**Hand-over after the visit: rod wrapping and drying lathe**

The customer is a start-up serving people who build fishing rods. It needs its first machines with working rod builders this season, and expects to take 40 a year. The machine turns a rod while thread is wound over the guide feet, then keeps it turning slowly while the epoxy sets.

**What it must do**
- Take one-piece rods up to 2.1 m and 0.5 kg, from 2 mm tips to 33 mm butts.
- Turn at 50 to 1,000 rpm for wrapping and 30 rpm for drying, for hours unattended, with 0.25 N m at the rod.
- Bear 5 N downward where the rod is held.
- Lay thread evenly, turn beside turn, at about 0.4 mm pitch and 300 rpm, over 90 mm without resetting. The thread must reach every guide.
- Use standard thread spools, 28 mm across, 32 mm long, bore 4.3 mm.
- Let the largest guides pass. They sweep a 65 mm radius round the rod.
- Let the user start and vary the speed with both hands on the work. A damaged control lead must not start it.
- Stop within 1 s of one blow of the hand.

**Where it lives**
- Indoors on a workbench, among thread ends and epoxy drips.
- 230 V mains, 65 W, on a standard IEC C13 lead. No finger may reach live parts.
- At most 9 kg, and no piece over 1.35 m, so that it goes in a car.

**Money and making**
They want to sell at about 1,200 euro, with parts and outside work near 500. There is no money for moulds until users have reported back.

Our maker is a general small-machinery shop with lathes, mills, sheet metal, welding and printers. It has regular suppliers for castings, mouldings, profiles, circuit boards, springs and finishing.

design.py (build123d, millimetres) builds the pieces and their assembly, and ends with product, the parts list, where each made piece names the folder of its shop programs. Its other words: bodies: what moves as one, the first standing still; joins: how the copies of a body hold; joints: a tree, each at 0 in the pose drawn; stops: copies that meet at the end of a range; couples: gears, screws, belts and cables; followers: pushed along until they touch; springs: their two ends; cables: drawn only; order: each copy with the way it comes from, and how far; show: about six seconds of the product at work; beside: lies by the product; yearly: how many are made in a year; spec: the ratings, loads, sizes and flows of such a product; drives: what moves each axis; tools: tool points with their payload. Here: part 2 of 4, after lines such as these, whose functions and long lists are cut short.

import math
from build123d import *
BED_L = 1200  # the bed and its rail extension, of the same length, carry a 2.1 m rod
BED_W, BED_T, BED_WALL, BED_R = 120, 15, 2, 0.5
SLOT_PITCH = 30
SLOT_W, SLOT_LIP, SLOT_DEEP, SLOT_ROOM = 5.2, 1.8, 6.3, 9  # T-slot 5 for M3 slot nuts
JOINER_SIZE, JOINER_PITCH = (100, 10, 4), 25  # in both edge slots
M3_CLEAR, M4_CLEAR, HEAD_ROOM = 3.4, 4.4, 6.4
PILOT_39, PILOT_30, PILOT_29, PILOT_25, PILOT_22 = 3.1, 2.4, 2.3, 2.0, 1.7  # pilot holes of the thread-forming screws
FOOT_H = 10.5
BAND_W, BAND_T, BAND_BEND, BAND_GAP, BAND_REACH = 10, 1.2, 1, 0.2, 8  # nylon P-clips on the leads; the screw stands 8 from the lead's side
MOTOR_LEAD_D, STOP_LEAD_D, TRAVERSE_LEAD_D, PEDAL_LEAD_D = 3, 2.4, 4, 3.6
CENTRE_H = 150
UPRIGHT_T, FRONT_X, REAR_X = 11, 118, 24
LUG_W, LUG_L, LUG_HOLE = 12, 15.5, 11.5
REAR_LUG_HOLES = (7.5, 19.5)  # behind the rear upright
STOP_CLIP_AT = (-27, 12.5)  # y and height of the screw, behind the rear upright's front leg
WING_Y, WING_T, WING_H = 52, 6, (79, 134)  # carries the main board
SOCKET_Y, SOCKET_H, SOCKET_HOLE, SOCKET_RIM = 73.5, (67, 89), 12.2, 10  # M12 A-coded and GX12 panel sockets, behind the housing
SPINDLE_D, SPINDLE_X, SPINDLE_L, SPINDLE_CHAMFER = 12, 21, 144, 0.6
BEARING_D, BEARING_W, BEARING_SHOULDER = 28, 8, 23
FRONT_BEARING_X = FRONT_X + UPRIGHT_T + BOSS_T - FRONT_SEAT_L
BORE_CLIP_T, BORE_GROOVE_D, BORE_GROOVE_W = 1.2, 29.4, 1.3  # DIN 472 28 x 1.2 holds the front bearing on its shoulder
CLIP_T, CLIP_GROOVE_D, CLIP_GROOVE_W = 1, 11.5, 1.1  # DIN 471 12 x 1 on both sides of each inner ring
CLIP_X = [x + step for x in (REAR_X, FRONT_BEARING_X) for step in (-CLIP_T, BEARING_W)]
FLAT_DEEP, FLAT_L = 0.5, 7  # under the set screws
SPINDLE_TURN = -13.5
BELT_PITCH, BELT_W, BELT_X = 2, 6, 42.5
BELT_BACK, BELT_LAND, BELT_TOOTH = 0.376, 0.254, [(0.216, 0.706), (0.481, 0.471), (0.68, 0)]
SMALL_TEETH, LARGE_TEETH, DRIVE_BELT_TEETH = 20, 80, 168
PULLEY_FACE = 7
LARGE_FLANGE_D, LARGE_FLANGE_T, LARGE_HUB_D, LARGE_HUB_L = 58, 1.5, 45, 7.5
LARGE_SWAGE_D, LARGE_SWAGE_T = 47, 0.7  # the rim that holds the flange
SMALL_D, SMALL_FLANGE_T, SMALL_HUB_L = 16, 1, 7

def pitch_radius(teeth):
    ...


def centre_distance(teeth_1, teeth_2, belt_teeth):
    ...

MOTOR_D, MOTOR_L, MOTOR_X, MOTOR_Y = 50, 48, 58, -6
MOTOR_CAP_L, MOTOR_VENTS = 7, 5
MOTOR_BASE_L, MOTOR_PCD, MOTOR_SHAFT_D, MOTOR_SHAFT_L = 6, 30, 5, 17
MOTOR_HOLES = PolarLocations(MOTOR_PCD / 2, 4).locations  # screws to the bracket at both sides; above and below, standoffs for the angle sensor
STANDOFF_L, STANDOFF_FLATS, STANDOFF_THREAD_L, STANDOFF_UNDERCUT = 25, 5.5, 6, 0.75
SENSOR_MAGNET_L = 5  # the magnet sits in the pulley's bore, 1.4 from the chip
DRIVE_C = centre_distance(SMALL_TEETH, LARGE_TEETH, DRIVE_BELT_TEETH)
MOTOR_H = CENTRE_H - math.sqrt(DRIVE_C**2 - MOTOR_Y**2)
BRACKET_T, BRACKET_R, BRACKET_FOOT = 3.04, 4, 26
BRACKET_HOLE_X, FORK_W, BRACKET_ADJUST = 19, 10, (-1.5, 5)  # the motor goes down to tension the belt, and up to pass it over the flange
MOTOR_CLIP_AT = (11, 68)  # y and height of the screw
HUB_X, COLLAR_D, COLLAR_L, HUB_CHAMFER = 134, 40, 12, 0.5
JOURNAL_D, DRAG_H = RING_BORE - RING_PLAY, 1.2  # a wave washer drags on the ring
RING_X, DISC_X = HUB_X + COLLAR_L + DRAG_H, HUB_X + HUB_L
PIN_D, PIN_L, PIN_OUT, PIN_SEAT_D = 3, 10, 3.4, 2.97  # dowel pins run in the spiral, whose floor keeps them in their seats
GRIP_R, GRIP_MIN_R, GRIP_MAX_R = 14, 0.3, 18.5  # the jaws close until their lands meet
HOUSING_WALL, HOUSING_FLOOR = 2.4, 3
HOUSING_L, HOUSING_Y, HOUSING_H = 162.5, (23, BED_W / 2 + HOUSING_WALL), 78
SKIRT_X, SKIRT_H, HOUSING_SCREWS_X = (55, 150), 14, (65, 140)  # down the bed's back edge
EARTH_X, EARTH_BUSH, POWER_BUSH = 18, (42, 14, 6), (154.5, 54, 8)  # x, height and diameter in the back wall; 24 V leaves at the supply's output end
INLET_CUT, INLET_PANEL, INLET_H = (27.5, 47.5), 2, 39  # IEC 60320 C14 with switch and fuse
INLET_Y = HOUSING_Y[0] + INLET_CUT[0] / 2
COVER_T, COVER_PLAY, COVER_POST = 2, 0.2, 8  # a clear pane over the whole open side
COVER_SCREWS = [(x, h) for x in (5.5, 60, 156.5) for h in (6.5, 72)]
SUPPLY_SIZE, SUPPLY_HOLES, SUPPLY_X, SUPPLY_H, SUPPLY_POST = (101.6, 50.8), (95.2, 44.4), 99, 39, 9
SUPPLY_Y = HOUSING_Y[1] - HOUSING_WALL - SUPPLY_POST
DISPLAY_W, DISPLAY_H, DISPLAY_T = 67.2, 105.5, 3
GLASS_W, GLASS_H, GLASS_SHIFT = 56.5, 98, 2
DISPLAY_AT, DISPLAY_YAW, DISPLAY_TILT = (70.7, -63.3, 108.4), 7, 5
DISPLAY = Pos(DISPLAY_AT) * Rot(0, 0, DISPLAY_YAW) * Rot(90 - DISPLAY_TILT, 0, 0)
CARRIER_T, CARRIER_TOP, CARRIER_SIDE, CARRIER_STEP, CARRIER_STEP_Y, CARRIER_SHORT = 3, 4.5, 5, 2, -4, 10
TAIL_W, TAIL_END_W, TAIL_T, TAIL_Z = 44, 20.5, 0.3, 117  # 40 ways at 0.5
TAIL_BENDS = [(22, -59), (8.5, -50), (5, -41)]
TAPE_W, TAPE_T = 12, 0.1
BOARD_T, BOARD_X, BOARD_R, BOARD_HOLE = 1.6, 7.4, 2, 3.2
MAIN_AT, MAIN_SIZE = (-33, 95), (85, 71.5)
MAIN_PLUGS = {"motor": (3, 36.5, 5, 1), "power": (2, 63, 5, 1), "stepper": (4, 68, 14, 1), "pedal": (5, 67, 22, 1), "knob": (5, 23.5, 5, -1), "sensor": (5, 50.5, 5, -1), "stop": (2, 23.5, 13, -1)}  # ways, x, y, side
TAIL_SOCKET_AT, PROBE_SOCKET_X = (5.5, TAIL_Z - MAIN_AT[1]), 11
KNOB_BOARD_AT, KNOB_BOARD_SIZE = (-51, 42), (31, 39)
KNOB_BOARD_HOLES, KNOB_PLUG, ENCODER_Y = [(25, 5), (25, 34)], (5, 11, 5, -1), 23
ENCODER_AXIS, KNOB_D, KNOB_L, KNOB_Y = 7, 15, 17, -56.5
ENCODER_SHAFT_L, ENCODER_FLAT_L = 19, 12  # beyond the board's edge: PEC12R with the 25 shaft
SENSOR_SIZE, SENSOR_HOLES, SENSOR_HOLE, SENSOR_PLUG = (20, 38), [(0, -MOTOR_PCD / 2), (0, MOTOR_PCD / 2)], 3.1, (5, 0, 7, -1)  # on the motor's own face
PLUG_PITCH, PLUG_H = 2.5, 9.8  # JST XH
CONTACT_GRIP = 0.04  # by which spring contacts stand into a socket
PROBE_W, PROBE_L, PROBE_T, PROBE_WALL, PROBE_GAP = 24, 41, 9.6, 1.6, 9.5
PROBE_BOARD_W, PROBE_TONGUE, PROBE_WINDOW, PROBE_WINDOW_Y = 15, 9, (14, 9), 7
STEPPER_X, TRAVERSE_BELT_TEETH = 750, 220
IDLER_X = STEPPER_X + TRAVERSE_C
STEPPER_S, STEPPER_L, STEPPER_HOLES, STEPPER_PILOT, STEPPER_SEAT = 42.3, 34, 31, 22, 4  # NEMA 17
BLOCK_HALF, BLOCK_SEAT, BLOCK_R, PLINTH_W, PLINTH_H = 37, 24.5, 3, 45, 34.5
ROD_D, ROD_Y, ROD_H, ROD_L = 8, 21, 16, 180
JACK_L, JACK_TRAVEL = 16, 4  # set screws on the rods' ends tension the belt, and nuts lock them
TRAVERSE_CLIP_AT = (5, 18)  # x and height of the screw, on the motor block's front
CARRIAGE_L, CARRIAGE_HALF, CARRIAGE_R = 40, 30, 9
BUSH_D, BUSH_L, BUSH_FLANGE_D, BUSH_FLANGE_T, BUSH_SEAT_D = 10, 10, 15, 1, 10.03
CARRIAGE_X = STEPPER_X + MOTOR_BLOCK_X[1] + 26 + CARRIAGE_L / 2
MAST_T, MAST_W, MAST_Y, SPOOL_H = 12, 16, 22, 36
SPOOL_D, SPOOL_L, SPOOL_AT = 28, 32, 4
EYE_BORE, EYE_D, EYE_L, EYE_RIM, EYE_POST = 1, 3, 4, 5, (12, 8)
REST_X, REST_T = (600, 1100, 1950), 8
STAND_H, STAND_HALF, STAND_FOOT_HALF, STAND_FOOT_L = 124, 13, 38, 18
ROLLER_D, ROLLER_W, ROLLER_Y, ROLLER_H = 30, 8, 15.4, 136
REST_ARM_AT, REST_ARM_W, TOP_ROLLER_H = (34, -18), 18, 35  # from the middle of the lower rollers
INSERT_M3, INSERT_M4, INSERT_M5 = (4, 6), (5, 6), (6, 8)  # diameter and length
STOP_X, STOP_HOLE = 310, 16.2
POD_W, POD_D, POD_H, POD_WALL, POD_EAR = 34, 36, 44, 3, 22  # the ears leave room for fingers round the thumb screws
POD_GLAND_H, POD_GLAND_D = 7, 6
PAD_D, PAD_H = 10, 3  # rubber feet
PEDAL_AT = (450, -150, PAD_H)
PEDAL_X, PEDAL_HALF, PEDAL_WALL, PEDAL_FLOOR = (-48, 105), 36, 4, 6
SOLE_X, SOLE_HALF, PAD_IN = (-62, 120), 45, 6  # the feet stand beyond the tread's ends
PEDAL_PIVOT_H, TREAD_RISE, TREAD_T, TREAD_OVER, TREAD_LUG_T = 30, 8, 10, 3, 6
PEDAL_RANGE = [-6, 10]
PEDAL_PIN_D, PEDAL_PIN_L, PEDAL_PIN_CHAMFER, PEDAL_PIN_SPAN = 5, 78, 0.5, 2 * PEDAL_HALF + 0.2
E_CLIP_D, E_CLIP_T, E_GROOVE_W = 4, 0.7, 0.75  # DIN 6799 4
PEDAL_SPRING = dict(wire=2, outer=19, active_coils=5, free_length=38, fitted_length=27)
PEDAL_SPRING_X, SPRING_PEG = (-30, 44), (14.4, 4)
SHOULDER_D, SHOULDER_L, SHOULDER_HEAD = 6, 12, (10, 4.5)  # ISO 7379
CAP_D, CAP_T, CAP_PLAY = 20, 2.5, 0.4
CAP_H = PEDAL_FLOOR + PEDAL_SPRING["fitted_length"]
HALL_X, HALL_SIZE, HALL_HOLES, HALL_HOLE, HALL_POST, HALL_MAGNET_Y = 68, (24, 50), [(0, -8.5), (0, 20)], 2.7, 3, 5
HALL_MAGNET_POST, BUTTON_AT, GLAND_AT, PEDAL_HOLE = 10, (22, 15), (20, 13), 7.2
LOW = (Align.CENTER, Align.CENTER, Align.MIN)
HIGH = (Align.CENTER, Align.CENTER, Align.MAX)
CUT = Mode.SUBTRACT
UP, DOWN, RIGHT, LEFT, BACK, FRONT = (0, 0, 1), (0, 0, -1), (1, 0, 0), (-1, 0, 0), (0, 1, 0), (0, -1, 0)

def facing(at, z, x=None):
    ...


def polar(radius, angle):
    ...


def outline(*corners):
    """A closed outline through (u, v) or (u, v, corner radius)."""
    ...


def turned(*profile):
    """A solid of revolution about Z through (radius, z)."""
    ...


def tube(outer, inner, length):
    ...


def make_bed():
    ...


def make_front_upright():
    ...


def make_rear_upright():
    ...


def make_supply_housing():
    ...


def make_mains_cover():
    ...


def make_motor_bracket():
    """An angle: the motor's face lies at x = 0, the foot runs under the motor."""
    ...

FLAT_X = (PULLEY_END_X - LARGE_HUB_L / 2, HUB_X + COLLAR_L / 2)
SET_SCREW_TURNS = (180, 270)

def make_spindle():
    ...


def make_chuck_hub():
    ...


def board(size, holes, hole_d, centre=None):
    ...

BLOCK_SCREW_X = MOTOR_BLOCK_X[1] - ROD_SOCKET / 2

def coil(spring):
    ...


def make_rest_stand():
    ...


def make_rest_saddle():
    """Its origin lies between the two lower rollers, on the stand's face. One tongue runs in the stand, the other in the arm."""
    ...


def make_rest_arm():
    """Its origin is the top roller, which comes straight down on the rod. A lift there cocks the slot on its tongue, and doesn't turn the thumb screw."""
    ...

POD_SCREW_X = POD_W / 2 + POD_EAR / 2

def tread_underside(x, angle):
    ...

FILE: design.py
def make_pedal_base():
    """The walls' sloping tops are the tread's stops."""
    (x0, x1), (heel, toe), wall = PEDAL_X, PEDAL_RANGE, PEDAL_WALL
    ridge = TREAD_RISE * math.tan(math.radians((heel + toe) / 2))
    side = outline((x0, 0), (x1, 0), (x1, tread_underside(x1, toe)), (ridge, tread_underside(ridge, toe), 30), (x0, tread_underside(x0, heel)))
    with BuildPart() as base:
        with BuildSketch(Plane.XZ):
            add(side)
        extrude(amount=PEDAL_HALF, both=True)
        fillet(base.edges().filter_by(Axis.Z), 5)
        with BuildSketch():
            with Locations((sum(SOLE_X) / 2, 0)):
                RectangleRounded(SOLE_X[1] - SOLE_X[0], 2 * SOLE_HALF, 8)
        extrude(amount=PEDAL_FLOOR)
        with BuildSketch(Plane.XY.offset(PEDAL_FLOOR)):
            with Locations(((x0 + x1) / 2, 0)):
                RectangleRounded(x1 - x0 - 2 * wall, 2 * (PEDAL_HALF - wall), 2)
        extrude(amount=PEDAL_PIVOT_H + TREAD_RISE, mode=CUT)
        with Locations(*[(x, 0, PEDAL_FLOOR + SPRING_PEG[1]) for x in PEDAL_SPRING_X]):
            Cone(SPRING_PEG[0] / 2, SPRING_PEG[0] / 2 - 0.5, SPRING_PEG[1], align=HIGH)
            Cylinder(2.65, PEDAL_FLOOR + SPRING_PEG[1], align=HIGH, mode=CUT)
            Cylinder(INSERT_M5[0] / 2, INSERT_M5[1], align=HIGH, mode=CUT)
        with Locations(*[(HALL_X + x, y, PEDAL_FLOOR + HALL_POST) for x, y in HALL_HOLES]):
            Cylinder(2.75, HALL_POST, align=HIGH)
            Cylinder(PILOT_22 / 2, HALL_POST + PEDAL_FLOOR - 2, align=HIGH, mode=CUT)
        with Locations(facing((0, 0, PEDAL_PIVOT_H), BACK)):
            Cylinder(PEDAL_PIN_D / 2 + 0.1, 2 * PEDAL_HALF, mode=CUT)
        with Locations(facing((BUTTON_AT[0], -PEDAL_HALF, BUTTON_AT[1]), FRONT), facing((x0, *GLAND_AT), LEFT)):  # arming button and cable gland
            Cylinder(PEDAL_HOLE / 2, wall, align=HIGH, mode=CUT)
    return base.part


def make_pedal_tread():
    """Its origin is the pivot."""
    x0, x1 = PEDAL_X[0] - TREAD_OVER, PEDAL_X[1] + TREAD_OVER
    lug_y = PEDAL_HALF - PEDAL_WALL - 0.3
    lug = outline((-12, TREAD_RISE), (-5, -7, 5), (5, -7, 5), (12, TREAD_RISE))
    with BuildPart() as tread:
        with BuildSketch(Plane.XY.offset(TREAD_RISE)):
            with Locations(((x0 + x1) / 2, 0)):
                RectangleRounded(x1 - x0, 2 * (PEDAL_HALF + TREAD_OVER), 8)
        extrude(amount=TREAD_T)
        with BuildSketch(Plane.XY.offset(TREAD_RISE + TREAD_T)):  # grip grooves
            with Locations(((x0 + x1) / 2, 0)):
                with GridLocations(12, 1, 12, 1):
                    SlotOverall(2 * PEDAL_HALF - 10, 3, rotation=90)
        extrude(amount=-0.8, mode=CUT)
        for y in (lug_y, TREAD_LUG_T - lug_y):
            with BuildSketch(Plane.XZ.offset(-y)):
                add(lug)
                Circle(PEDAL_PIN_D / 2 + 0.15, mode=CUT)
            extrude(amount=TREAD_LUG_T)
        for x in PEDAL_SPRING_X:  # crowned ribs lie on the springs' caps
            with BuildSketch(Plane.XZ):
                with BuildLine():
                    crown = ThreePointArc((x - 6, TREAD_RISE), (x, CAP_H + CAP_T - PEDAL_PIVOT_H), (x + 6, TREAD_RISE))
                    Line(crown @ 1, crown @ 0)
                make_face()
            extrude(amount=CAP_D / 2 + 2, both=True)
        with Locations((HALL_X, HALL_MAGNET_Y, TREAD_RISE - HALL_MAGNET_POST)):
            Cylinder(5, HALL_MAGNET_POST, align=LOW)
            Cylinder(3.05, 3, align=LOW, mode=CUT)
    return tread.part


def make_pedal_pin():
    r, end, c = PEDAL_PIN_D / 2, PEDAL_PIN_L / 2, PEDAL_PIN_CHAMFER
    bar, groove = turned((0, -end), (r - c, -end), (r, c - end), (r, end - c), (r - c, end), (0, end)), tube(PEDAL_PIN_D + 1, E_CLIP_D, E_GROOVE_W)
    with BuildPart() as pin:
        add(bar)
        with Locations((0, 0, PEDAL_PIN_SPAN / 2), (0, 0, -PEDAL_PIN_SPAN / 2 - E_GROOVE_W)):
            add(groove, mode=CUT)
    return pin.part


def make_spring_cap():
    """Its brim lies on the spring at z = 0; its floor hangs under the shoulder screw's head."""
    hole, bore, cup, floor = (SHOULDER_D + CAP_PLAY) / 2, (SHOULDER_HEAD[0] + CAP_PLAY) / 2, SPRING_PEG[0] / 2, PEDAL_FLOOR + SPRING_PEG[1] + SHOULDER_L - CAP_H
    return turned((hole, floor), (hole, floor - CAP_T), (cup, floor - CAP_T, 1), (cup, 0), (CAP_D / 2, 0), (CAP_D / 2, CAP_T, 0.5), (bore, CAP_T, 0.5), (bore, floor))


def make_pedal_spring():
    return coil(PEDAL_SPRING)


# ---------------------------------------------------------------- bought: fasteners and bearings


def screw(d, length, head_d, head_h, key=0):
    """A pan head with a cross recess, or a button head with a hexagon socket for that key."""
    body = turned((0, -length), (0.4 * d, -length), (d / 2, 0.12 * d - length), (d / 2, 0), (head_d / 2, 0), (head_d / 2, head_h, 0.55 * head_h), (0, head_h))
    with BuildPart() as part:
        add(body)
        with BuildSketch(Plane.XY.offset(head_h)):
            if key:
                RegularPolygon(key / 2, 6, major_radius=False)
            else:
                Rectangle(0.55 * head_d, 0.22 * d)
                Rectangle(0.22 * d, 0.55 * head_d)
        extrude(amount=-0.6 * head_h, mode=CUT)
    return part.part


def socketed(body, key, depth, top=0):
    with BuildPart() as part:
        add(body)
        with BuildSketch(Plane.XY.offset(top)):
            RegularPolygon(key / 2, 6, major_radius=False)
        extrude(amount=-depth, mode=CUT)
    return part.part


def make_pan_screw(length):
    return screw(3, length, 5.6, 2.4)


def make_countersunk_screw(length):
    return socketed(turned((0, 0), (3.36, 0), (1.5, -1.86), (1.5, -length), (0, -length)), 2, 1.1)


def make_set_screw(d, length):
    return socketed(turned((0, 0), (d / 2, 0), (d / 2, 0.12 * d - length), (0.38 * d, -length), (0, -length)), d / 2, 0.39 * length)


def hexagon(flats, height, bore=0):
    with BuildPart() as part:
        with BuildSketch():
            RegularPolygon(flats / 2, 6, major_radius=False)
            if bore:
                Circle(bore / 2, mode=CUT)
        extrude(amount=height)
    return part.part


def make_hex_bolt(d, length, flats, head_h):
    head = hexagon(flats, head_h)
    with BuildPart() as bolt:
        add(head)
        Cylinder(d / 2, length, align=HIGH)
    return bolt.part


def make_shoulder_screw():
    r, head, top = SHOULDER_D / 2, SHOULDER_HEAD[0] / 2, SHOULDER_L + SHOULDER_HEAD[1]
    return socketed(turned((0, -9.5), (2, -9.5), (2.5, -9), (2.5, -2.4), (1.93, -2.4), (1.93, 0), (r, 0), (r, SHOULDER_L), (head, SHOULDER_L), (head, top, 0.4), (0, top)), 3, 2.4, top)


def make_standoff():
    with BuildPart() as standoff:
        Cylinder(0.59 * STANDOFF_FLATS, STANDOFF_L, align=LOW)
        chamfer(standoff.edges().filter_by(GeomType.CIRCLE), 0.08 * STANDOFF_FLATS)
        with BuildSketch():
            RegularPolygon(STANDOFF_FLATS / 2, 6, major_radius=False, rotation=30)
        extrude(amount=STANDOFF_L, mode=Mode.INTERSECT)
        with Locations((0, 0, STANDOFF_L)):
            Cylinder(1.5, STANDOFF_THREAD_L, align=HIGH, mode=CUT)
        Cylinder(1.175, STANDOFF_UNDERCUT, align=HIGH)
        with Locations((0, 0, -STANDOFF_UNDERCUT)):
            Cylinder(1.5, STANDOFF_THREAD_L - STANDOFF_UNDERCUT, align=HIGH)
        chamfer(standoff.edges().group_by(Axis.Z)[0], 0.3)
    return standoff.part


def make_wing_nut():
    hub, wings = turned((2, 0), (4, 0), (3.2, 5.2), (2, 5.2)), outline((-3, 1.8), (3, 1.8), (7.6, 4.8), (10, 9.2), (6.8, 10.4), (3, 5.2), (-3, 5.2), (-6.8, 10.4), (-10, 9.2), (-7.6, 4.8))
    with BuildPart() as nut:
        with BuildSketch(Plane.XZ):
            add(wings)
        extrude(amount=0.8, both=True)
        add(hub)
        Cylinder(2, 12, align=LOW, mode=CUT)
    return nut.part


def make_thumb_screw(d, length, head_d, head_h, collar_h):
    with BuildPart() as part:
        with BuildSketch(Plane.XY.offset(collar_h)):
            Circle(head_d / 2)
            with PolarLocations(head_d / 2 + 0.2, 20):
                Circle(0.55, mode=CUT)
        extrude(amount=head_h)
        if collar_h:
            Cylinder(d, collar_h, align=LOW)
        Cylinder(d / 2, length, align=HIGH)
    return part.part


def make_slot_nut():
    section = outline((-4, 0), (-4, -2.4), (-2.7, -3.7), (2.7, -3.7), (4, -2.4), (4, 0), (2.4, 0), (2.4, 0.8), (-2.4, 0.8), (-2.4, 0))
    with BuildPart() as nut:
        with BuildSketch(Plane.YZ.offset(-4)):
            add(section)
        extrude(amount=11.5)
        with Locations((5.9, 0, -3.5)):
            Sphere(1)  # the sprung ball
        Cylinder(1.5, 12, mode=CUT)
    return nut.part


def make_hammer_nut(d, length, width, neck_h):
    """Two corners are round, so that it turns a quarter with its screw and stops."""
    x, r = width / 2, 0.45 * width
    head, neck = (outline((-x, -y, r), (x, -y), (x, y, r), (-x, y)) for y in (length / 2, x))
    with BuildPart() as nut:
        extrude(head, amount=3.1, dir=DOWN)
        extrude(neck, amount=neck_h, dir=UP)
        Cylinder(d / 2, 12, mode=CUT)
    return nut.part


JOINER_HOLES = GridLocations(JOINER_PITCH, 1, 4, 1).locations


def make_joiner():
    with BuildPart() as joiner:
        Box(*JOINER_SIZE, align=HIGH)
        with Locations(*JOINER_HOLES):
            Cylinder(2.5, JOINER_SIZE[2], align=HIGH, mode=CUT)
    return joiner.part


def make_spring_washer():
    with BuildPart() as washer:
        with BuildSketch():
            Circle(3.8)
            Circle(2.05, mode=CUT)
            Rectangle(4, 0.3, align=(Align.MIN, Align.CENTER), mode=CUT)
        extrude(amount=0.9)
    return washer.part


def make_p_clip(d):
    """The lead runs along y above x = 0; the screw stands at +x."""
    screw_x, lead_z, leg_z = BAND_REACH + d / 2, BAND_T + d / 2, 1.5 * BAND_T + BAND_GAP
    loop, bend, end = (d + BAND_T) / 2, BAND_BEND + BAND_T / 2, screw_x + BAND_W / 2
    fall = math.degrees(math.asin((lead_z - leg_z - bend) / (loop + bend)))
    bend_x = polar(loop + bend, fall)[0]
    with BuildPart() as clip:
        with BuildLine(Plane.XZ) as path:
            Line((end, BAND_T / 2), (0, BAND_T / 2))
            CenterArc((0, lead_z), loop, -90, -270 - fall)
            CenterArc((bend_x, leg_z + bend), bend, 180 - fall, 90 + fall)
            Line((bend_x, leg_z), (end, leg_z))
        with BuildSketch(Plane((end, 0, BAND_T / 2), x_dir=BACK, z_dir=LEFT)):
            Rectangle(BAND_W, BAND_T)
        sweep(path=path.line)
        with Locations((screw_x, 0)):
            Cylinder(M4_CLEAR / 2, BAND_W, mode=CUT)
        fillet(clip.edges().filter_by(Axis.Z).group_by(Axis.X)[-1], 0.4 * BAND_W)
    return clip.part


def make_insert(d, outer, length):
    return turned((d / 2, 0), (outer / 2, 0), (outer / 2, -length), (d / 2, -length))


def make_dowel_pin():
    r = PIN_D / 2
    return turned((0, 0), (r - 0.3, 0), (r, 0.3), (r, PIN_L - 0.3), (r - 0.3, PIN_L), (0, PIN_L))


def make_magnet(d, length):
    return turned((0, 0), (d / 2, 0), (d / 2, length), (0, length))


def make_circlip():
    inner, lug, back, across = CLIP_GROOVE_D / 2, 3.3, 1.8, 3.35
    with BuildPart() as ring:
        with BuildSketch():
            with Locations((0, 0.2 * back)):
                Circle(inner + 0.8 * back)
            with Locations((-across, -0.6 * inner), (across, -0.6 * inner)):
                Rectangle(3.4, inner + lug, align=(Align.CENTER, Align.MAX))
            Circle(inner + lug, mode=Mode.INTERSECT)
            Circle(inner, mode=CUT)
            Rectangle(lug, inner + 2 * lug, align=(Align.CENTER, Align.MAX), mode=CUT)
            with Locations((-across, -6.5), (across, -6.5)):
                Circle(0.85, mode=CUT)  # for the pliers
        extrude(amount=CLIP_T)
    return ring.part


def make_bore_circlip():
    outer, lug, back, gap = BORE_GROOVE_D / 2, 4.8, 2.9, 5.4
    with BuildPart() as ring:
        with BuildSketch():
            Circle(outer)
            with Locations((0, -0.2 * back)):
                Circle(outer - 0.8 * back, mode=CUT)
            with Locations((0, -outer)):
                Rectangle(gap + 8, 2 * lug + 1)
            Circle(outer, mode=Mode.INTERSECT)
            Rectangle(gap, outer, align=(Align.CENTER, Align.MAX), mode=CUT)
            with Locations((-4.7, -11.3), (4.7, -11.3)):
                Circle(1, mode=CUT)  # for the pliers
        extrude(amount=BORE_CLIP_T)
    return ring.part


def make_e_clip():
    with BuildPart() as clip:
        with BuildSketch():
            Circle(4.5)
            Circle(E_CLIP_D / 2, mode=CUT)
            Rectangle(5, 0.83 * E_CLIP_D, align=(Align.MIN, Align.CENTER), mode=CUT)
        extrude(amount=E_CLIP_T)
    return clip.part


def make_wave_washer(outer, inner, sheet, high):
    wave = (high - sheet) / 2
    rims = [Edge.make_spline([(*polar(d / 2, a), wave + wave * math.cos(math.radians(3 * a))) for a in range(0, 360, 10)], periodic=True) for d in (inner, outer)]
    with BuildPart() as washer:
        extrude(Face.make_surface_from_curves(*rims), amount=sheet, dir=UP)
    return washer.part


def make_bearing_outer():
    r, w = BEARING_D / 2, BEARING_W
    return turned((8.65, 0.4), (12, 0.4), (12, 0), (r - 0.3, 0), (r, 0.3), (r, w - 0.3), (r - 0.3, w), (12, w), (12, w - 0.4), (8.65, w - 0.4))


def make_bush():
    r = ROD_D / 2 + 0.03
    return turned((r, BUSH_FLANGE_T), (BUSH_FLANGE_D / 2, BUSH_FLANGE_T), (BUSH_FLANGE_D / 2, 0), (BUSH_D / 2, 0), (BUSH_D / 2, BUSH_FLANGE_T - BUSH_L), (r, BUSH_FLANGE_T - BUSH_L))


def make_roller_tyre():
    r = ROLLER_D / 2
    return turned((3.35, 0.5), (r, 0.5, 2), (r, ROLLER_W - 0.5, 2), (3.35, ROLLER_W - 0.5))


def make_rod():
    r = ROD_D / 2
    return turned((0, 0), (r - 0.5, 0), (r, 0.5), (r, ROD_L - 0.5), (r - 0.5, ROD_L), (0, ROD_L))


def make_thread_eye():
    bore, r = EYE_BORE / 2, EYE_D / 2
    return turned((bore, 1, 1.2), (r + 1, 1, 0.4), (r + 1, 0), (r, 0), (r, -EYE_L), (bore, -EYE_L, 0.9))


def make_spool():
    r = SPOOL_D / 2
    return turned((2.15, 0), (r, 0), (r, 2), (r - 2, 2), (r - 2, SPOOL_L - 2), (r, SPOOL_L - 2), (r, SPOOL_L), (2.15, SPOOL_L))


# ---------------------------------------------------------------- bought: motors, pulleys and belts


def make_pulley(teeth, bore, flange_d, flange_t, hub_d=0, hub_l=0, thread=0):
    """The belt's middle is z = 0; the hub lies above."""
    r, half = pitch_radius(teeth) - BELT_LAND, PULLEY_FACE / 2
    groove = outline((0.3, 0.7), (-0.75, 0.6, 0.5), (-0.75, -0.6, 0.5), (0.3, -0.7))
    with BuildPart() as pulley:
        with BuildSketch():
            Circle(r)
            with PolarLocations(r, teeth):
                add(groove, mode=CUT)
        extrude(amount=half, both=True)
        with Locations((0, 0, half), (0, 0, -half - flange_t)):
            Cylinder(flange_d / 2, flange_t, align=LOW)
        if hub_l:
            with Locations((0, 0, half + flange_t)):
                Cylinder(hub_d / 2, hub_l, align=LOW)
            chamfer(pulley.edges().group_by(Axis.Z)[-1], 0.5)
            with Locations(*[facing((0, 0, half + flange_t + hub_l / 2), (*polar(1, turn), 0)) for turn in SET_SCREW_TURNS]):
                Cylinder(thread / 2, hub_d, align=LOW, mode=CUT)
        Cylinder(bore / 2, 4 * (half + hub_l), mode=CUT)
    return pulley.part


def make_spindle_pulley():
    body, swage = make_pulley(LARGE_TEETH, SPINDLE_D, LARGE_FLANGE_D, LARGE_FLANGE_T, LARGE_HUB_D, LARGE_HUB_L, 5), tube(LARGE_SWAGE_D, LARGE_HUB_D - 2, LARGE_SWAGE_T)
    with BuildPart() as pulley:
        add(body)
        with Locations((0, 0, PULLEY_FACE / 2 + LARGE_FLANGE_T)):
            add(swage)
    return pulley.part


class BeltPath:
    """A belt round a pulley at the origin and one along +x; s runs clockwise from the top of the first."""

    def __init__(self, teeth_1, teeth_2, teeth):
        self.teeth, self.r1, self.r2, self.c = teeth, pitch_radius(teeth_1), pitch_radius(teeth_2), centre_distance(teeth_1, teeth_2, teeth)
        self.a = math.asin((self.r1 - self.r2) / self.c)
        self.run, self.wrap = self.c * math.cos(self.a), self.r2 * (math.pi - 2 * self.a)

    def angle_1(self, s):
        return self.a - math.pi / 2 - (s - 2 * self.run - self.wrap) / self.r1

    def point(self, s, out):
        r1, r2, a, s = self.r1 + out, self.r2 + out, self.a, s % (self.teeth * BELT_PITCH)
        if s < self.run:
            return r1 * math.sin(a) + s * math.cos(a), r1 * math.cos(a) - s * math.sin(a)
        if s < self.run + self.wrap:
            t = math.pi / 2 - a - (s - self.run) / self.r2
            return self.c + r2 * math.cos(t), r2 * math.sin(t)
        if s < 2 * self.run + self.wrap:
            back = s - self.run - self.wrap
            return self.c + r2 * math.sin(a) - back * math.cos(a), -r2 * math.cos(a) - back * math.sin(a)
        return r1 * math.cos(self.angle_1(s)), r1 * math.sin(self.angle_1(s))


DRIVE_PATH, TRAVERSE_PATH = BeltPath(SMALL_TEETH, LARGE_TEETH, DRIVE_BELT_TEETH), BeltPath(SMALL_TEETH, SMALL_TEETH, TRAVERSE_BELT_TEETH)
DRIVE_LEAN = math.degrees(math.asin(MOTOR_Y / DRIVE_C))
DRIVE_TOOTH = (DRIVE_PATH.run + (math.pi / 2 - DRIVE_PATH.a - math.radians(SPINDLE_TURN - DRIVE_LEAN)) * DRIVE_PATH.r2) % BELT_PITCH
MOTOR_TURN = (DRIVE_LEAN + math.degrees(DRIVE_PATH.angle_1(DRIVE_TOOTH))) % (360 / SMALL_TEETH)
STEPPER_TURN = 180 / SMALL_TEETH


def make_belt(path, first_tooth):
    half = [(u, -BELT_LAND - depth) for u, depth in BELT_TOOTH]
    inside = [path.point(first_tooth + k * BELT_PITCH + u, out) for k in range(path.teeth) for u, out in [(-u, out) for u, out in half[::-1]] + half]
    top_1, top_2 = path.point(0, BELT_BACK), path.point(path.run, BELT_BACK)
    with BuildPart() as belt:
        with BuildLine(Plane.XY.offset(-BELT_W / 2)) as back:
            Line(top_1, top_2)
            ThreePointArc(top_2, (path.c + path.r2 + BELT_BACK, 0), (top_2[0], -top_2[1]))
            Line((top_2[0], -top_2[1]), (top_1[0], -top_1[1]))
            ThreePointArc((top_1[0], -top_1[1]), (-path.r1 - BELT_BACK, 0), top_1)
        extrude(Face(back.wire(), [Wire.make_polygon([(x, y, -BELT_W / 2) for x, y in inside])]), amount=BELT_W, dir=UP)
    return belt.part


MOTOR_CAN_L, MOTOR_CORE = MOTOR_L - MOTOR_CAP_L, (9, 39)
SMALL_HUB_Z = PULLEY_FACE / 2 + SMALL_FLANGE_T + SMALL_HUB_L / 2


def make_motor_base():
    bore = MOTOR_SHAFT_D / 2 + 0.02
    body = turned((bore, 0), (20, 0), (22, 3), (22, MOTOR_BASE_L), (7, MOTOR_BASE_L), (7, MOTOR_CAN_L - 0.1), (bore, MOTOR_CAN_L - 0.1))
    with BuildPart() as base:
        add(body)
        with Locations(*MOTOR_HOLES):
            Cylinder(1.5, MOTOR_BASE_L, align=LOW, mode=CUT)
    return base.part


def make_motor_stator():
    with BuildPart() as stator:
        with BuildSketch(Plane.XY.offset(MOTOR_CORE[0])):
            Circle(20.5)
            Circle(7, mode=CUT)
            with PolarLocations(17, 12):
                Rectangle(10, 1.6, mode=CUT)
        extrude(amount=MOTOR_CORE[1] - MOTOR_CORE[0])
    return stator.part


def make_motor_can():
    r = MOTOR_D / 2
    return turned((r - 4, MOTOR_BASE_L + 1), (r, MOTOR_BASE_L + 1), (r, MOTOR_CAN_L), (r - 4, MOTOR_CAN_L))


def make_motor_cap():
    """Its vents open through the face and round the edge, and leave a thin ring on the can."""
    r, z, bore, vents = MOTOR_D / 2, MOTOR_CAN_L, MOTOR_SHAFT_D / 2, PolarLocations(0, MOTOR_VENTS, 10).locations
    body, vent = turned((bore, z), (r, z), (r, z + 3), (r - 2, z + 4.5), (7, MOTOR_L), (bore, MOTOR_L)), outline((8.5, -2.5, 1.5), (20, -10, 2), (22.6, 0, 12), (20, 10, 2), (8.5, 2.5, 1.5))
    with BuildPart() as cap:
        add(body)
        with BuildSketch(Plane.XY.offset(z)):
            with Locations(*vents):
                add(vent)
        extrude(amount=MOTOR_CAP_L, mode=CUT)
        with Locations(*[at * Pos(r, 0, z + 1.5) for at in vents]):
            Box(14, 15, MOTOR_CAP_L, align=LOW, mode=CUT)
    return cap.part


def make_motor_shaft():
    with BuildPart() as shaft:
        with Locations((0, 0, -MOTOR_SHAFT_L)):
            Cylinder(MOTOR_SHAFT_D / 2, MOTOR_SHAFT_L + MOTOR_L, align=LOW)
        with Locations((0, -MOTOR_SHAFT_D / 2, BELT_X + SMALL_HUB_Z - MOTOR_X)):
            Box(MOTOR_SHAFT_D, 2 * FLAT_DEEP, FLAT_L, mode=CUT)
    return shaft.part


STEPPER_SCREWS = [(x * STEPPER_HOLES / 2, y * STEPPER_HOLES / 2) for x in (-1, 1) for y in (-1, 1)]


def make_stepper():
    with BuildPart() as motor:
        with BuildSketch() as flange:
            Rectangle(STEPPER_S, STEPPER_S)
            chamfer(flange.vertices(), 4.5)
        extrude(amount=-STEPPER_L)
        Cylinder(STEPPER_PILOT / 2, 2, align=LOW)
        with Locations((0, 0, 2)):
            Cylinder(2.52, 22, align=HIGH, mode=CUT)
        with Locations(*STEPPER_SCREWS):
            Cylinder(1.5, 4.5, align=HIGH, mode=CUT)
        with Locations((0, STEPPER_S / 2, 5 - STEPPER_L)):
            Box(14, 10, 7)  # its keyed plug
    return motor.part


def make_stepper_shaft():
    with BuildPart() as shaft:
        with Locations((0, 0, 24)):
            Cylinder(2.5, 44, align=HIGH)
        with Locations((0, 2.5, 24)):
            Box(5, 2 * FLAT_DEEP, 17, align=HIGH, mode=CUT)
    return shaft.part


# ---------------------------------------------------------------- bought: display and electrics


def make_display_frame():
    with BuildPart() as frame:
        Box(DISPLAY_W, DISPLAY_H, DISPLAY_T, align=HIGH)
        with Locations((GLASS_SHIFT, 0, 0)):
            Box(GLASS_W, GLASS_H, 1.5, align=HIGH, mode=CUT)
    return frame.part


def make_display_glass():
    with BuildPart() as glass:
        with Locations((GLASS_SHIFT, 0, -0.3)):
            Box(GLASS_W, GLASS_H, 1.2, align=HIGH)
    return glass.part


TAIL_X, TAIL_END_Y = BOARD_X - 1.1, MAIN_AT[0] + TAIL_SOCKET_AT[0]


def make_display_tail():
    root = (DISPLAY * Pos(-DISPLAY_W / 2, TAIL_Z - DISPLAY_AT[2], -DISPLAY_T / 2)).position
    away, neck = polar(1, 180 + DISPLAY_YAW), (TAIL_X, MAIN_AT[0] - 0.5)
    with BuildPart() as tail:
        with BuildLine() as path:
            Spline((root.X, root.Y), *TAIL_BENDS, neck, tangents=(away, (0, 1)))
        with BuildSketch(Plane((root.X, root.Y, 0), x_dir=UP, z_dir=(*away, 0))):
            Rectangle(TAIL_W, TAIL_T)
        sweep(path=path.wire())
        with Locations((*neck, 0)):
            Box(TAIL_T, TAIL_END_Y - neck[1], TAIL_END_W, align=(Align.CENTER, Align.MIN, Align.CENTER))
    return tail.part


def make_tail_socket():
    with BuildPart() as socket:
        Box(6, TAIL_END_W + 4, 2, align=HIGH)
        with Locations((0, 0, TAIL_X - BOARD_X)):
            Box(4, TAIL_END_W, TAIL_T, align=(Align.MAX, Align.CENTER, Align.CENTER), mode=CUT)
    return socket.part


def tape(section, start, length):
    with BuildPart() as strip:
        with BuildSketch(Plane.YZ.offset(start)):
            add(section)
        extrude(amount=length)
    return strip.part


def make_top_tape():
    top, t = CARRIER_TOP - 1.5, TAPE_T
    return tape(outline((-3, 0), (0, 0), (top, -DISPLAY_T), (CARRIER_TOP, -DISPLAY_T), (CARRIER_TOP, t - DISPLAY_T), (top + t, t - DISPLAY_T), (t, t), (-3, t)), -DISPLAY_W / 2, DISPLAY_W + 22)


def make_bottom_tape():
    return tape(outline((3, 0), (3 - TAPE_W, 0), (3 - TAPE_W, TAPE_T), (3, TAPE_T)), -DISPLAY_W / 2 - 6, DISPLAY_W + 15)


def make_plug(ways):
    """A JST XH header with its keyed plug in it."""
    width = (ways - 1) * PLUG_PITCH
    with BuildPart() as plug:
        Box(width + 4.9, 5.75, 7, align=LOW)
        Box(width + 3.2, 4.1, PLUG_H, align=LOW)
        with Locations((0, -2.3, 0)):
            with GridLocations(width, 1, 2, 1):
                Box(0.8, 1, PLUG_H - 1, align=LOW)
    return plug.part


def make_encoder():
    """Right-angle type: the board lies at +x, the shaft points along +z."""
    with BuildPart() as encoder:
        with Locations((ENCODER_AXIS, 0, 0)):
            Box(ENCODER_AXIS + 6.5, 12.5, 8, align=(Align.MAX, Align.CENTER, Align.MAX))
        Cylinder(3.5, 5, align=LOW)
        Cylinder(3.02, 10, mode=CUT)
    return encoder.part


def make_encoder_shaft():
    with BuildPart() as shaft:
        with Locations((0, 0, ENCODER_SHAFT_L)):
            Cylinder(3, ENCODER_SHAFT_L + 5, align=HIGH)
        with Locations((3, 0, ENCODER_SHAFT_L)):
            Box(3, 6, ENCODER_FLAT_L, align=HIGH, mode=CUT)
    return shaft.part

def make_knob():
    r = KNOB_D / 2
    body = turned((3, 0), (r, 0), (r - 0.3, KNOB_L - 0.8), (r - 1, KNOB_L), (0, KNOB_L), (0, 13.5), (3, 13.5))
    with BuildPart() as knob:
        add(body)
        with Locations((2.3, 0, 13.5)):
            Box(1.6, 6, 9, align=HIGH)
        with Locations((0, 0, 2)):
            with PolarLocations(r + 0.4, 18):
                Cylinder(1, KNOB_L, align=LOW, mode=CUT)
    return knob.part


def make_probe_socket():
    """Its origin lies on the main board's top edge."""
    with BuildPart() as socket:
        with Locations((0, 0, -2)):
            Box(12, PROBE_GAP - 0.5, BOARD_T + 5, align=(Align.CENTER, Align.MIN, Align.MIN))
        with Locations((0, 0, BOARD_T)):
            Box(12, 4, 3, align=(Align.CENTER, Align.MAX, Align.MIN))
        with Locations((0, 2, 0)):
            Box(PROBE_TONGUE, PROBE_GAP, BOARD_T - CONTACT_GRIP, align=(Align.CENTER, Align.MIN, Align.MIN), mode=CUT)
    return socket.part


USB_SHELL, USB_Z, USB_DEEP = (8.25, 2.4), 0.2, 6.2  # USB-C


def make_probe():
    with BuildPart() as probe:
        with BuildSketch():
            with Locations((0, PROBE_L / 2)):
                Rectangle(PROBE_BOARD_W, PROBE_L - 2 * PROBE_WALL - 0.2)
            with Locations((0, 2 - PROBE_GAP)):
                Rectangle(PROBE_TONGUE, 2 * PROBE_GAP, align=(Align.CENTER, Align.MIN))
        extrude(amount=BOARD_T)
        with Locations((0, PROBE_WINDOW_Y, BOARD_T)):
            Box(12.6, 5, 2.4, align=LOW)
            with GridLocations(1.27, 1.27, 7, 2):
                Box(0.45, 0.45, 4.2, align=LOW)
        with Locations(facing((0, PROBE_L, USB_Z), BACK, RIGHT)):
            Box(9, 3.2, 7.5, align=HIGH)
            Box(USB_SHELL[0], USB_SHELL[1] - CONTACT_GRIP, USB_DEEP, align=HIGH, mode=CUT)
    return probe.part


def make_usb_plug():
    with BuildPart() as plug:
        for z, width, thick in ((1, 12, 6.4), (19, 12, 6.4), (23, 7.5, 6), (28, 6.5, 5.6)):
            with BuildSketch(Plane.XY.offset(z)):
                RectangleRounded(width, thick, 2.5)
        loft(ruled=True)
        with BuildSketch(Plane.XY.offset(1)):
            SlotOverall(*USB_SHELL)
        extrude(amount=-USB_DEEP - 1)
        with Locations((0, 0, 28)):
            Cylinder(2, 14, align=LOW)  # the lead runs on to a computer; cut short
    return plug.part


SUPPLY_IN, SUPPLY_OUT, SUPPLY_PLUG_H = (-45, 0), (39, -11), 11


def make_supply_board():
    return board(SUPPLY_SIZE, [(x * SUPPLY_HOLES[0] / 2, y * SUPPLY_HOLES[1] / 2) for x in (-1, 1) for y in (-1, 1)], BOARD_HOLE, (0, 0))


def make_supply_transformer():
    with BuildPart() as transformer:
        with Locations((-8, 9, BOARD_T)):
            Box(28, 26, 23, align=LOW)
        fillet(transformer.edges().filter_by(Axis.Y).group_by(Axis.Z)[-1], 7)
    return transformer.part


def make_supply_capacitors():
    with BuildPart() as capacitors:
        with Locations((-33.5, 11, BOARD_T)):
            Cylinder(8, 23, align=LOW)
        with Locations((25, 11, BOARD_T), (25, -1, BOARD_T)):
            Cylinder(5, 17, align=LOW)
    return capacitors.part


def make_supply_plugs():
    with BuildPart() as plugs:
        with Locations((*SUPPLY_IN, BOARD_T)):
            Box(8.5, 12, SUPPLY_PLUG_H, align=LOW)
        with Locations((*SUPPLY_OUT, BOARD_T)):
            Box(16, 8.5, SUPPLY_PLUG_H, align=LOW)
    return plugs.part


INLET_PINS, INLET_SWITCH_Y, INLET_DEEP = [(-7, -15.5), (7, -15.5), (0, -11.5)], 14, 24


def make_inlet():
    w, h = INLET_CUT
    mouth, snap = outline((-12.3, -21.8), (12.3, -21.8), (12.3, -10.2), (7.3, -5.2), (-7.3, -5.2), (-12.3, -10.2)), outline((h / 2 - 0.5, -INLET_PANEL), (h / 2 + 0.6, -INLET_PANEL), (h / 2 - 0.5, -INLET_PANEL - 7))
    with BuildPart() as inlet:
        with BuildSketch():
            RectangleRounded(31, 51.5, 2)
        extrude(amount=3)
        with BuildSketch():
            RectangleRounded(w - 0.4, h - 0.4, 2.3)
        extrude(amount=-INLET_DEEP)
        with BuildSketch(Plane.XY.offset(3)):
            add(mouth)
        extrude(amount=-16.5, mode=CUT)
        with Locations(*[(x, y, -14) for x, y in INLET_PINS]):
            Box(2, 4, 15.5, align=LOW)
        with Locations(*[(x, y, -INLET_DEEP) for x, y in INLET_PINS], *[(x, INLET_SWITCH_Y + y, -INLET_DEEP) for x in (-4, 4) for y in (-3.5, 3.5)]):
            Box(0.8, 4.8, 8, align=HIGH)
        with Locations((0, INLET_SWITCH_Y, 3)):
            Box(19.2, 13, 6, align=HIGH, mode=CUT)
        with BuildSketch(Plane.XY.offset(3)):  # fuse drawer
            Rectangle(24, 8)
            Rectangle(23, 7, mode=CUT)
        extrude(amount=-1.5, mode=CUT)
        with BuildSketch(Plane.YZ):
            add(snap)
            mirror(about=Plane.YZ)
        extrude(amount=4, both=True)
    return inlet.part


def make_rocker():
    """Its origin is the pivot."""
    section = outline((-10, 5.8), (0, 2.8), (10, 2.8), (10, -3), (0, -3), (-10, 0))
    with BuildPart() as rocker:
        with BuildSketch(Plane.XZ):
            add(section)
            Circle(9.4, mode=Mode.INTERSECT)
        extrude(amount=6.45, both=True)
    return rocker.part


def make_ring_terminal():
    with BuildPart() as terminal:
        with BuildSketch():
            Circle(4)
            Rectangle(10, 3.4, align=(Align.MIN, Align.CENTER))
            Circle(2.15, mode=CUT)
        extrude(amount=0.8)
        with Locations(facing((5, 0, 2), RIGHT)):
            Cylinder(1.8, 6, align=LOW)
    return terminal.part


PANEL_SOCKET_IN, PANEL_SOCKET_OUT = 14, 12


def make_panel_socket(collar_d):
    # its coding key and contacts are left off
    return turned((0, -PANEL_SOCKET_IN), (4, -PANEL_SOCKET_IN), (4, -9), (6, -9), (6, 0), (collar_d / 2, 0), (collar_d / 2, 3), (6, 3), (6, PANEL_SOCKET_OUT), (0, PANEL_SOCKET_OUT))


def make_cable_plug(length):
    return turned((6, 4), (7.5, 4), (7.5, 15), (6.8, 16), (6.8, length - 10), (4, length), (0, length), (0, PANEL_SOCKET_OUT), (6, PANEL_SOCKET_OUT))


def make_stop_body():
    return turned((0, -28), (7.5, -28), (7.5, -10), (8, -10), (8, 0), (10, 0), (10, 5), (6.05, 5), (6.05, -4), (0, -4))


def make_stop_head():
    return turned((0, 0), (6, 0), (6, 13), (15, 16), (15, 27, 7), (0, 27))


def make_push_button():
    return turned((0, -17), (4.75, -17), (4.75, -PEDAL_WALL), (3.5, -PEDAL_WALL), (3.5, 3), (2, 3), (2, 7), (0, 7))


def make_strain_relief(cable_d, hole_d, wall):
    bore, neck = cable_d / 2, hole_d / 2 - 0.05
    return turned((bore, -wall - 4), (neck - 0.25, -wall - 4), (neck + 0.45, -wall), (neck, -wall), (neck, 0), (neck + 1.45, 0), (neck + 1.45, 2), (bore + 1.1, 8), (bore, 8))


def make_rubber_foot():
    return turned((0, 0), (PAD_D / 2, 0), (PAD_D / 2 - 0.8, -PAD_H), (0, -PAD_H))


# ---------------------------------------------------------------- places

CENTRE_Z, MOTOR_Z, ROD_Z = BED_T + CENTRE_H, BED_T + MOTOR_H, BED_T + ROD_H


def on_axis(x, y=0, z=CENTRE_Z, turn=SPINDLE_TURN):
    """Z along the bed, X up and then turned toward the user."""
    return facing((x, y, z), RIGHT, UP) * Rot(0, 0, turn)


def on_motor(x, turn=MOTOR_TURN):
    return on_axis(x, MOTOR_Y, MOTOR_Z, turn)


def in_edge(x, side=1):
    """On the bed's edge, in the middle of its slot, looking out."""
    return facing((x, side * BED_W / 2, BED_T / 2), (0, side, 0), RIGHT)


def set_screws(hub, shaft_d, length):
    """One bears on the shaft's flat, the other on its round."""
    return [hub * Rot(0, 0, turn) * facing((shaft_d / 2 - flat + length, 0, 0), RIGHT) for turn, flat in zip(SET_SCREW_TURNS, (0, FLAT_DEEP))]


def beside_screw(place, d):
    """Where the P-clip of a lead lies."""
    return place * Pos(-BAND_REACH - d / 2, 0, 0)


def plug_place(on, plug):
    _, x, y, side = plug
    return on * (Pos(x, y, BOARD_T) if side > 0 else Pos(x, y, 0) * Rot(0, 180, 0))


SCROLL_TURN = SPINDLE_TURN - 120
JAWS = [on_axis(DISC_X, turn=SCROLL_TURN + 120 * k) * Pos(GRIP_R, 0, 0) for k in range(3)]
MAIN, KNOB_BOARD = facing((BOARD_X, *MAIN_AT), RIGHT, BACK), facing((BOARD_X, *KNOB_BOARD_AT), RIGHT, BACK)
MOTOR_FACE = [on_motor(MOTOR_X, 0) * hole * Rot(180, 0, 0) for hole in MOTOR_HOLES]
SENSOR = facing((MOTOR_X - STANDOFF_L - BOARD_T, MOTOR_Y, MOTOR_Z), RIGHT, BACK)
PROBE = MAIN * Pos(PROBE_SOCKET_X, MAIN_SIZE[1] + PROBE_GAP, 0)
ENCODER = facing((BOARD_X - ENCODER_AXIS, KNOB_BOARD_AT[0], KNOB_BOARD_AT[1] + ENCODER_Y), FRONT, RIGHT)
SUPPLY = facing((SUPPLY_X, SUPPLY_Y, BED_T + SUPPLY_H), FRONT, RIGHT)
INLET = facing((0, INLET_Y, BED_T + INLET_H), LEFT, FRONT)
ROCKER = INLET * Pos(0, INLET_SWITCH_Y, 1)
M12, GX = (facing((REAR_X + UPRIGHT_T - WING_T, SOCKET_Y, BED_T + h), LEFT, UP) for h in SOCKET_H)
M12_PLUG_L, GX_PLUG_L = 46, 38
STEPPER = facing((STEPPER_X, 0, BED_T + PLINTH_H), DOWN, RIGHT)
CARRIAGE = Pos(CARRIAGE_X, 0, ROD_Z)
STUD = CARRIAGE * facing((MAST_T - CARRIAGE_L / 2, MAST_Y, SPOOL_H), RIGHT, UP)
WASHER_T = 0.8
SPRING_AT = SPOOL_AT + SPOOL_L + WASHER_T
SADDLES = [Pos(x + REST_T, 0, BED_T + ROLLER_H) for x in REST_X]
ROLLERS = [saddle * facing(at, RIGHT) for saddle in SADDLES for at in ((REST_T, -ROLLER_Y, 0), (REST_T, ROLLER_Y, 0), (0, 0, TOP_ROLLER_H))]
RESTS = range(1, len(REST_X) + 1)
STOP = Pos(STOP_X, -(BED_W + POD_D) / 2, POD_H)
PEDAL = Pos(PEDAL_AT)
HALL = PEDAL * Pos(HALL_X, 0, PEDAL_FLOOR + HALL_POST)
PADS = [PEDAL * Pos(x, y, 0) for x in (SOLE_X[0] + PAD_IN, SOLE_X[1] - PAD_IN) for y in (PAD_IN - SOLE_HALF, SOLE_HALF - PAD_IN)]
PEGS = [PEDAL * Pos(x, 0, PEDAL_FLOOR + SPRING_PEG[1]) for x in PEDAL_SPRING_X]
POD_GLAND, PEDAL_GLAND = STOP * facing((0, -POD_D / 2, POD_GLAND_H - POD_H), FRONT), PEDAL * facing((PEDAL_X[0], *GLAND_AT), LEFT)
PEDAL_BUTTON = PEDAL * facing((BUTTON_AT[0], -PEDAL_HALF, BUTTON_AT[1]), FRONT)
PLUGS = {name: plug_place(MAIN, plug) for name, plug in MAIN_PLUGS.items()} | {"knob board": plug_place(KNOB_BOARD, KNOB_PLUG), "sensor board": plug_place(SENSOR, SENSOR_PLUG)}
JOINERS = [in_edge(BED_L, side) for side in (-1, 1)]
EARTH, SKIRT = in_edge(EARTH_X), [in_edge(x) * Pos(0, 0, HOUSING_WALL) for x in HOUSING_SCREWS_X]  # a steel washer spans the slot under each screw
EARTH_OUT, POWER_OUT = (facing((x, HOUSING_Y[1], BED_T + h), BACK, RIGHT) for x, h, _ in (EARTH_BUSH, POWER_BUSH))
MOTOR_CLIP = facing((MOTOR_X, MOTOR_CLIP_AT[0], BED_T + MOTOR_CLIP_AT[1]), RIGHT, BACK)
STOP_CLIP = facing((REAR_X, STOP_CLIP_AT[0], BED_T + STOP_CLIP_AT[1]), LEFT, DOWN)
TRAVERSE_CLIP = facing((STEPPER_X + TRAVERSE_CLIP_AT[0], -BLOCK_HALF, BED_T + TRAVERSE_CLIP_AT[1]), FRONT, UP)

# Screws into the bed's top slots: x, y and the height that they clamp
FOOT_SCREWS = [(FRONT_X + UPRIGHT_T + LUG_HOLE, -SLOT_PITCH, FOOT_H), (FRONT_X + UPRIGHT_T / 2 + 1, 0, FOOT_H), *[(REAR_X - x, 0, FOOT_H) for x in REAR_LUG_HOLES]]
BASE_SCREWS = [(MOTOR_X + BRACKET_HOLE_X, y, BRACKET_T) for y in (-SLOT_PITCH, 0)]
BLOCK_SCREWS = [(x, y, BLOCK_SEAT) for x in (STEPPER_X + BLOCK_SCREW_X, IDLER_X) for y in (-SLOT_PITCH, SLOT_PITCH)]
POD_SCREWS = [in_edge(STOP_X + x, -1) for x in (-POD_SCREW_X, POD_SCREW_X)]  # these go into the front edge's slot
STAND_SCREWS = [(x - STAND_FOOT_L / 2, y, FOOT_H) for x in REST_X for y in (-SLOT_PITCH, SLOT_PITCH)]
SLOT_SCREWS, HAMMER_SCREWS = [*FOOT_SCREWS, *BASE_SCREWS], [*BLOCK_SCREWS, *STAND_SCREWS]  # what the user moves has hammer nuts, and lifts off with them

if __name__ == "__main__":
    bed, joiner, joiner_screw, slot_nut, hammer_nut, edge_nut, pod_nut = make_bed(), make_joiner(), make_set_screw(5, 5), make_slot_nut(), make_hammer_nut(3, 8, 5, 0.8), make_hammer_nut(4, 10, 5.8, 1.3), make_hammer_nut(3, 10, 5.8, 1.3)
    m3x6, m3x8, m3x16 = (make_pan_screw(length) for length in (6, 8, 16))
    m4x8, edge_washer, clip_screw, motor_washer, standoff = screw(4, 8, 8, 3.1), tube(12, 4.3, 1), screw(3.9, 9.5, 7.4, 3.2), tube(7, 3.2, 0.5), make_standoff()
    case_screw, supply_screw, carrier_screw, hall_screw = screw(2.9, 9.5, 5.5, 2.4), screw(3, 8, 5.7, 2.5), screw(2.5, 10, 4.8, 2.1), screw(2.2, 6.5, 4.2, 1.8)
    bearing_outer, bearing_inner, circlip, e_clip, dowel = make_bearing_outer(), tube(17.1, SPINDLE_D, BEARING_W), make_circlip(), make_e_clip(), make_dowel_pin()
    small_pulley = make_pulley(SMALL_TEETH, MOTOR_SHAFT_D, SMALL_D, SMALL_FLANGE_T, SMALL_D, SMALL_HUB_L, 3)
    small_hub = Pos(0, 0, SMALL_HUB_Z)
    set_m3, set_m5, set_m5_long, disc_screw, motor_screw = make_set_screw(3, 5), make_set_screw(5, 12), make_set_screw(5, 16), make_countersunk_screw(25), make_hex_bolt(3, 8, 5.5, 2)
    plug_2, plug_5, socket_nut = make_plug(2), make_plug(5), hexagon(14, 2.5, 12)
    rod, bush, nylon_washer, insert, pedal_spring, rubber_foot = make_rod(), make_bush(), tube(9, 4.3, WASHER_T), make_insert(4, *INSERT_M4), make_pedal_spring(), make_rubber_foot()
    block_screw, jack_screw, jack_nut, idler_insert = make_thumb_screw(3, 30, 12, 2.5, 5), make_set_screw(3, JACK_L), hexagon(5.5, 2.4, 3), make_insert(3, *INSERT_M3)
    spring_cap, shoulder_screw, peg_insert = make_spring_cap(), make_shoulder_screw(), make_insert(5, *INSERT_M5)
    stand, saddle, rest_arm, tyre, race = make_rest_stand(), make_rest_saddle(), make_rest_arm(), make_roller_tyre(), tube(6.5, 4, ROLLER_W)
    roller_screw, stand_screw, rest_screw = screw(4, 14, 7.6, 2.2, key=2.5), make_thumb_screw(3, 16, 12, 2.5, 5), make_thumb_screw(4, 16, 16, 3.5, 0)
    stepper_pulley = Pos(STEPPER_X, 0, ROD_Z) * Rot(0, 0, STEPPER_TURN)

    assembly = Compound(children=[
        *[Pos(x, 0, 0) * bed for x in (0, BED_L)],  # Bed
        *[at * Pos(0, 0, -SLOT_LIP) * joiner for at in JOINERS],  # Joiner
        *[at * hole * Pos(0, 0, 5 - SLOT_DEEP) * joiner_screw for at in JOINERS for hole in JOINER_HOLES],  # Joiner screw
        *[Pos(x, y, BED_T - SLOT_LIP) * slot_nut for x, y, _ in SLOT_SCREWS],  # Slot nut
        *[Pos(x, y, BED_T - SLOT_LIP) * hammer_nut for x, y, _ in HAMMER_SCREWS],  # Hammer nut
        *[in_edge(x) * Pos(0, 0, -SLOT_LIP) * edge_nut for x in (*HOUSING_SCREWS_X, EARTH_X)],  # Edge nut
        *[at * edge_washer for at in (*SKIRT, EARTH)],  # Edge washer
        Pos(FRONT_X, 0, BED_T) * make_front_upright(),  # Front upright-1
        Pos(REAR_X, 0, BED_T) * make_rear_upright(),  # Rear upright-1
        *[Pos(x, y, BED_T + h) * m3x16 for x, y, h in FOOT_SCREWS],  # Foot screw
        *[Pos(x, y, BED_T + h) * m3x8 for x, y, h in BASE_SCREWS],  # Base screw
        Pos(0, 0, BED_T) * make_supply_housing(),  # Supply housing-1
        *[at * Pos(0, 0, 1) * m4x8 for at in SKIRT],  # Housing screw
        POWER_OUT * make_strain_relief(4.4, POWER_BUSH[2], HOUSING_WALL),  # Power lead relief-1
        EARTH_OUT * make_strain_relief(2.2, EARTH_BUSH[2], HOUSING_WALL),  # Earth lead relief-1
        facing((0, HOUSING_Y[0], BED_T), FRONT, RIGHT) * make_mains_cover(),  # Mains cover-1
        *[facing((x, HOUSING_Y[0] - COVER_T, BED_T + h), FRONT) * case_screw for x, h in COVER_SCREWS],  # Cover screw
        SUPPLY * make_supply_board(),  # Supply board-1
        SUPPLY * make_supply_transformer(),  # Supply transformer-1
        SUPPLY * make_supply_capacitors(),  # Supply capacitors-1
        SUPPLY * make_supply_plugs(),  # Supply plugs-1
        *[SUPPLY * Pos(0, 0, BOARD_T) * at * supply_screw for at in GridLocations(*SUPPLY_HOLES, 2, 2)],  # Supply screw
        INLET * make_inlet(),  # Mains inlet-1
        ROCKER * make_rocker(),  # Mains rocker-1
        EARTH * Pos(0, 0, 1) * make_ring_terminal(),  # Earth terminal-1
        EARTH * Pos(0, 0, 1.8) * make_spring_washer(),  # Earth spring washer-1
        EARTH * Pos(0, 0, 2.7) * m4x8,  # Earth screw-1
        Pos(MOTOR_X, 0, BED_T) * make_motor_bracket(),  # Motor bracket-1
        on_motor(MOTOR_X, 0) * make_motor_base(),  # Motor base-1
        on_motor(MOTOR_X, 0) * make_motor_stator(),  # Motor stator-1
        on_motor(MOTOR_X) * make_motor_can(),  # Motor rotor-1
        on_motor(MOTOR_X) * make_motor_cap(),  # Motor cap-1
        on_motor(MOTOR_X) * make_motor_shaft(),  # Motor shaft-1
        *[at * Pos(0, 0, BRACKET_T) * motor_washer for at in MOTOR_FACE[1::2]],  # Motor washer
        *[at * Pos(0, 0, BRACKET_T + 0.5) * motor_screw for at in MOTOR_FACE[1::2]],  # Motor screw
        *[at * standoff for at in MOTOR_FACE[::2]],  # Sensor standoff
        beside_screw(MOTOR_CLIP, MOTOR_LEAD_D) * make_p_clip(MOTOR_LEAD_D),  # Motor lead clip-1
        MOTOR_CLIP * Pos(0, 0, 2 * BAND_T + BAND_GAP) * screw(4, 10, 8, 3.1),  # Motor clip screw-1
        MOTOR_CLIP * facing((0, 0, -BRACKET_T), DOWN) * hexagon(7, 3.2, 4),  # Motor clip nut-1
        beside_screw(STOP_CLIP, STOP_LEAD_D) * make_p_clip(STOP_LEAD_D),  # Stop lead clip-1
        beside_screw(TRAVERSE_CLIP, TRAVERSE_LEAD_D) * make_p_clip(TRAVERSE_LEAD_D),  # Traverse lead clip-1
        *[at * Pos(0, 0, 2 * BAND_T + BAND_GAP) * clip_screw for at in (STOP_CLIP, TRAVERSE_CLIP)],  # Clip screw
        on_motor(BELT_X) * small_pulley,  # Motor pulley-1
        *[at * set_m3 for at in set_screws(on_motor(BELT_X) * small_hub, MOTOR_SHAFT_D, 5)],  # Motor set screw
        on_motor(MOTOR_X - MOTOR_SHAFT_L - SENSOR_MAGNET_L) * make_magnet(MOTOR_SHAFT_D - 0.05, SENSOR_MAGNET_L),  # Sensor magnet-1
        on_motor(BELT_X, DRIVE_LEAN) * make_belt(DRIVE_PATH, DRIVE_TOOTH),  # Drive belt-1
        on_axis(SPINDLE_X) * make_spindle(),  # Spindle-1
        *[on_axis(x) * bearing_outer for x in (FRONT_BEARING_X, REAR_X)],  # Bearing outer ring
        *[on_axis(x) * bearing_inner for x in (FRONT_BEARING_X, REAR_X)],  # Bearing inner ring
        on_axis(FRONT_BEARING_X + BEARING_W) * make_bore_circlip(),  # Bore circlip-1
        *[on_axis(x) * circlip for x in CLIP_X],  # Circlip
        on_axis(BELT_X) * make_spindle_pulley(),  # Spindle pulley-1
        *[at * set_m5_long for at in set_screws(on_axis(FLAT_X[0]), SPINDLE_D, 16)],  # Pulley set screw
        on_axis(HUB_X) * make_chuck_hub(),  # Chuck hub-1
        *[at * set_m5 for at in set_screws(on_axis(FLAT_X[1]), SPINDLE_D, 12)],  # Hub set screw
        on_axis(RING_X - DRAG_H) * make_wave_washer(35, 25.3, 0.4, DRAG_H),  # Drag washer-1
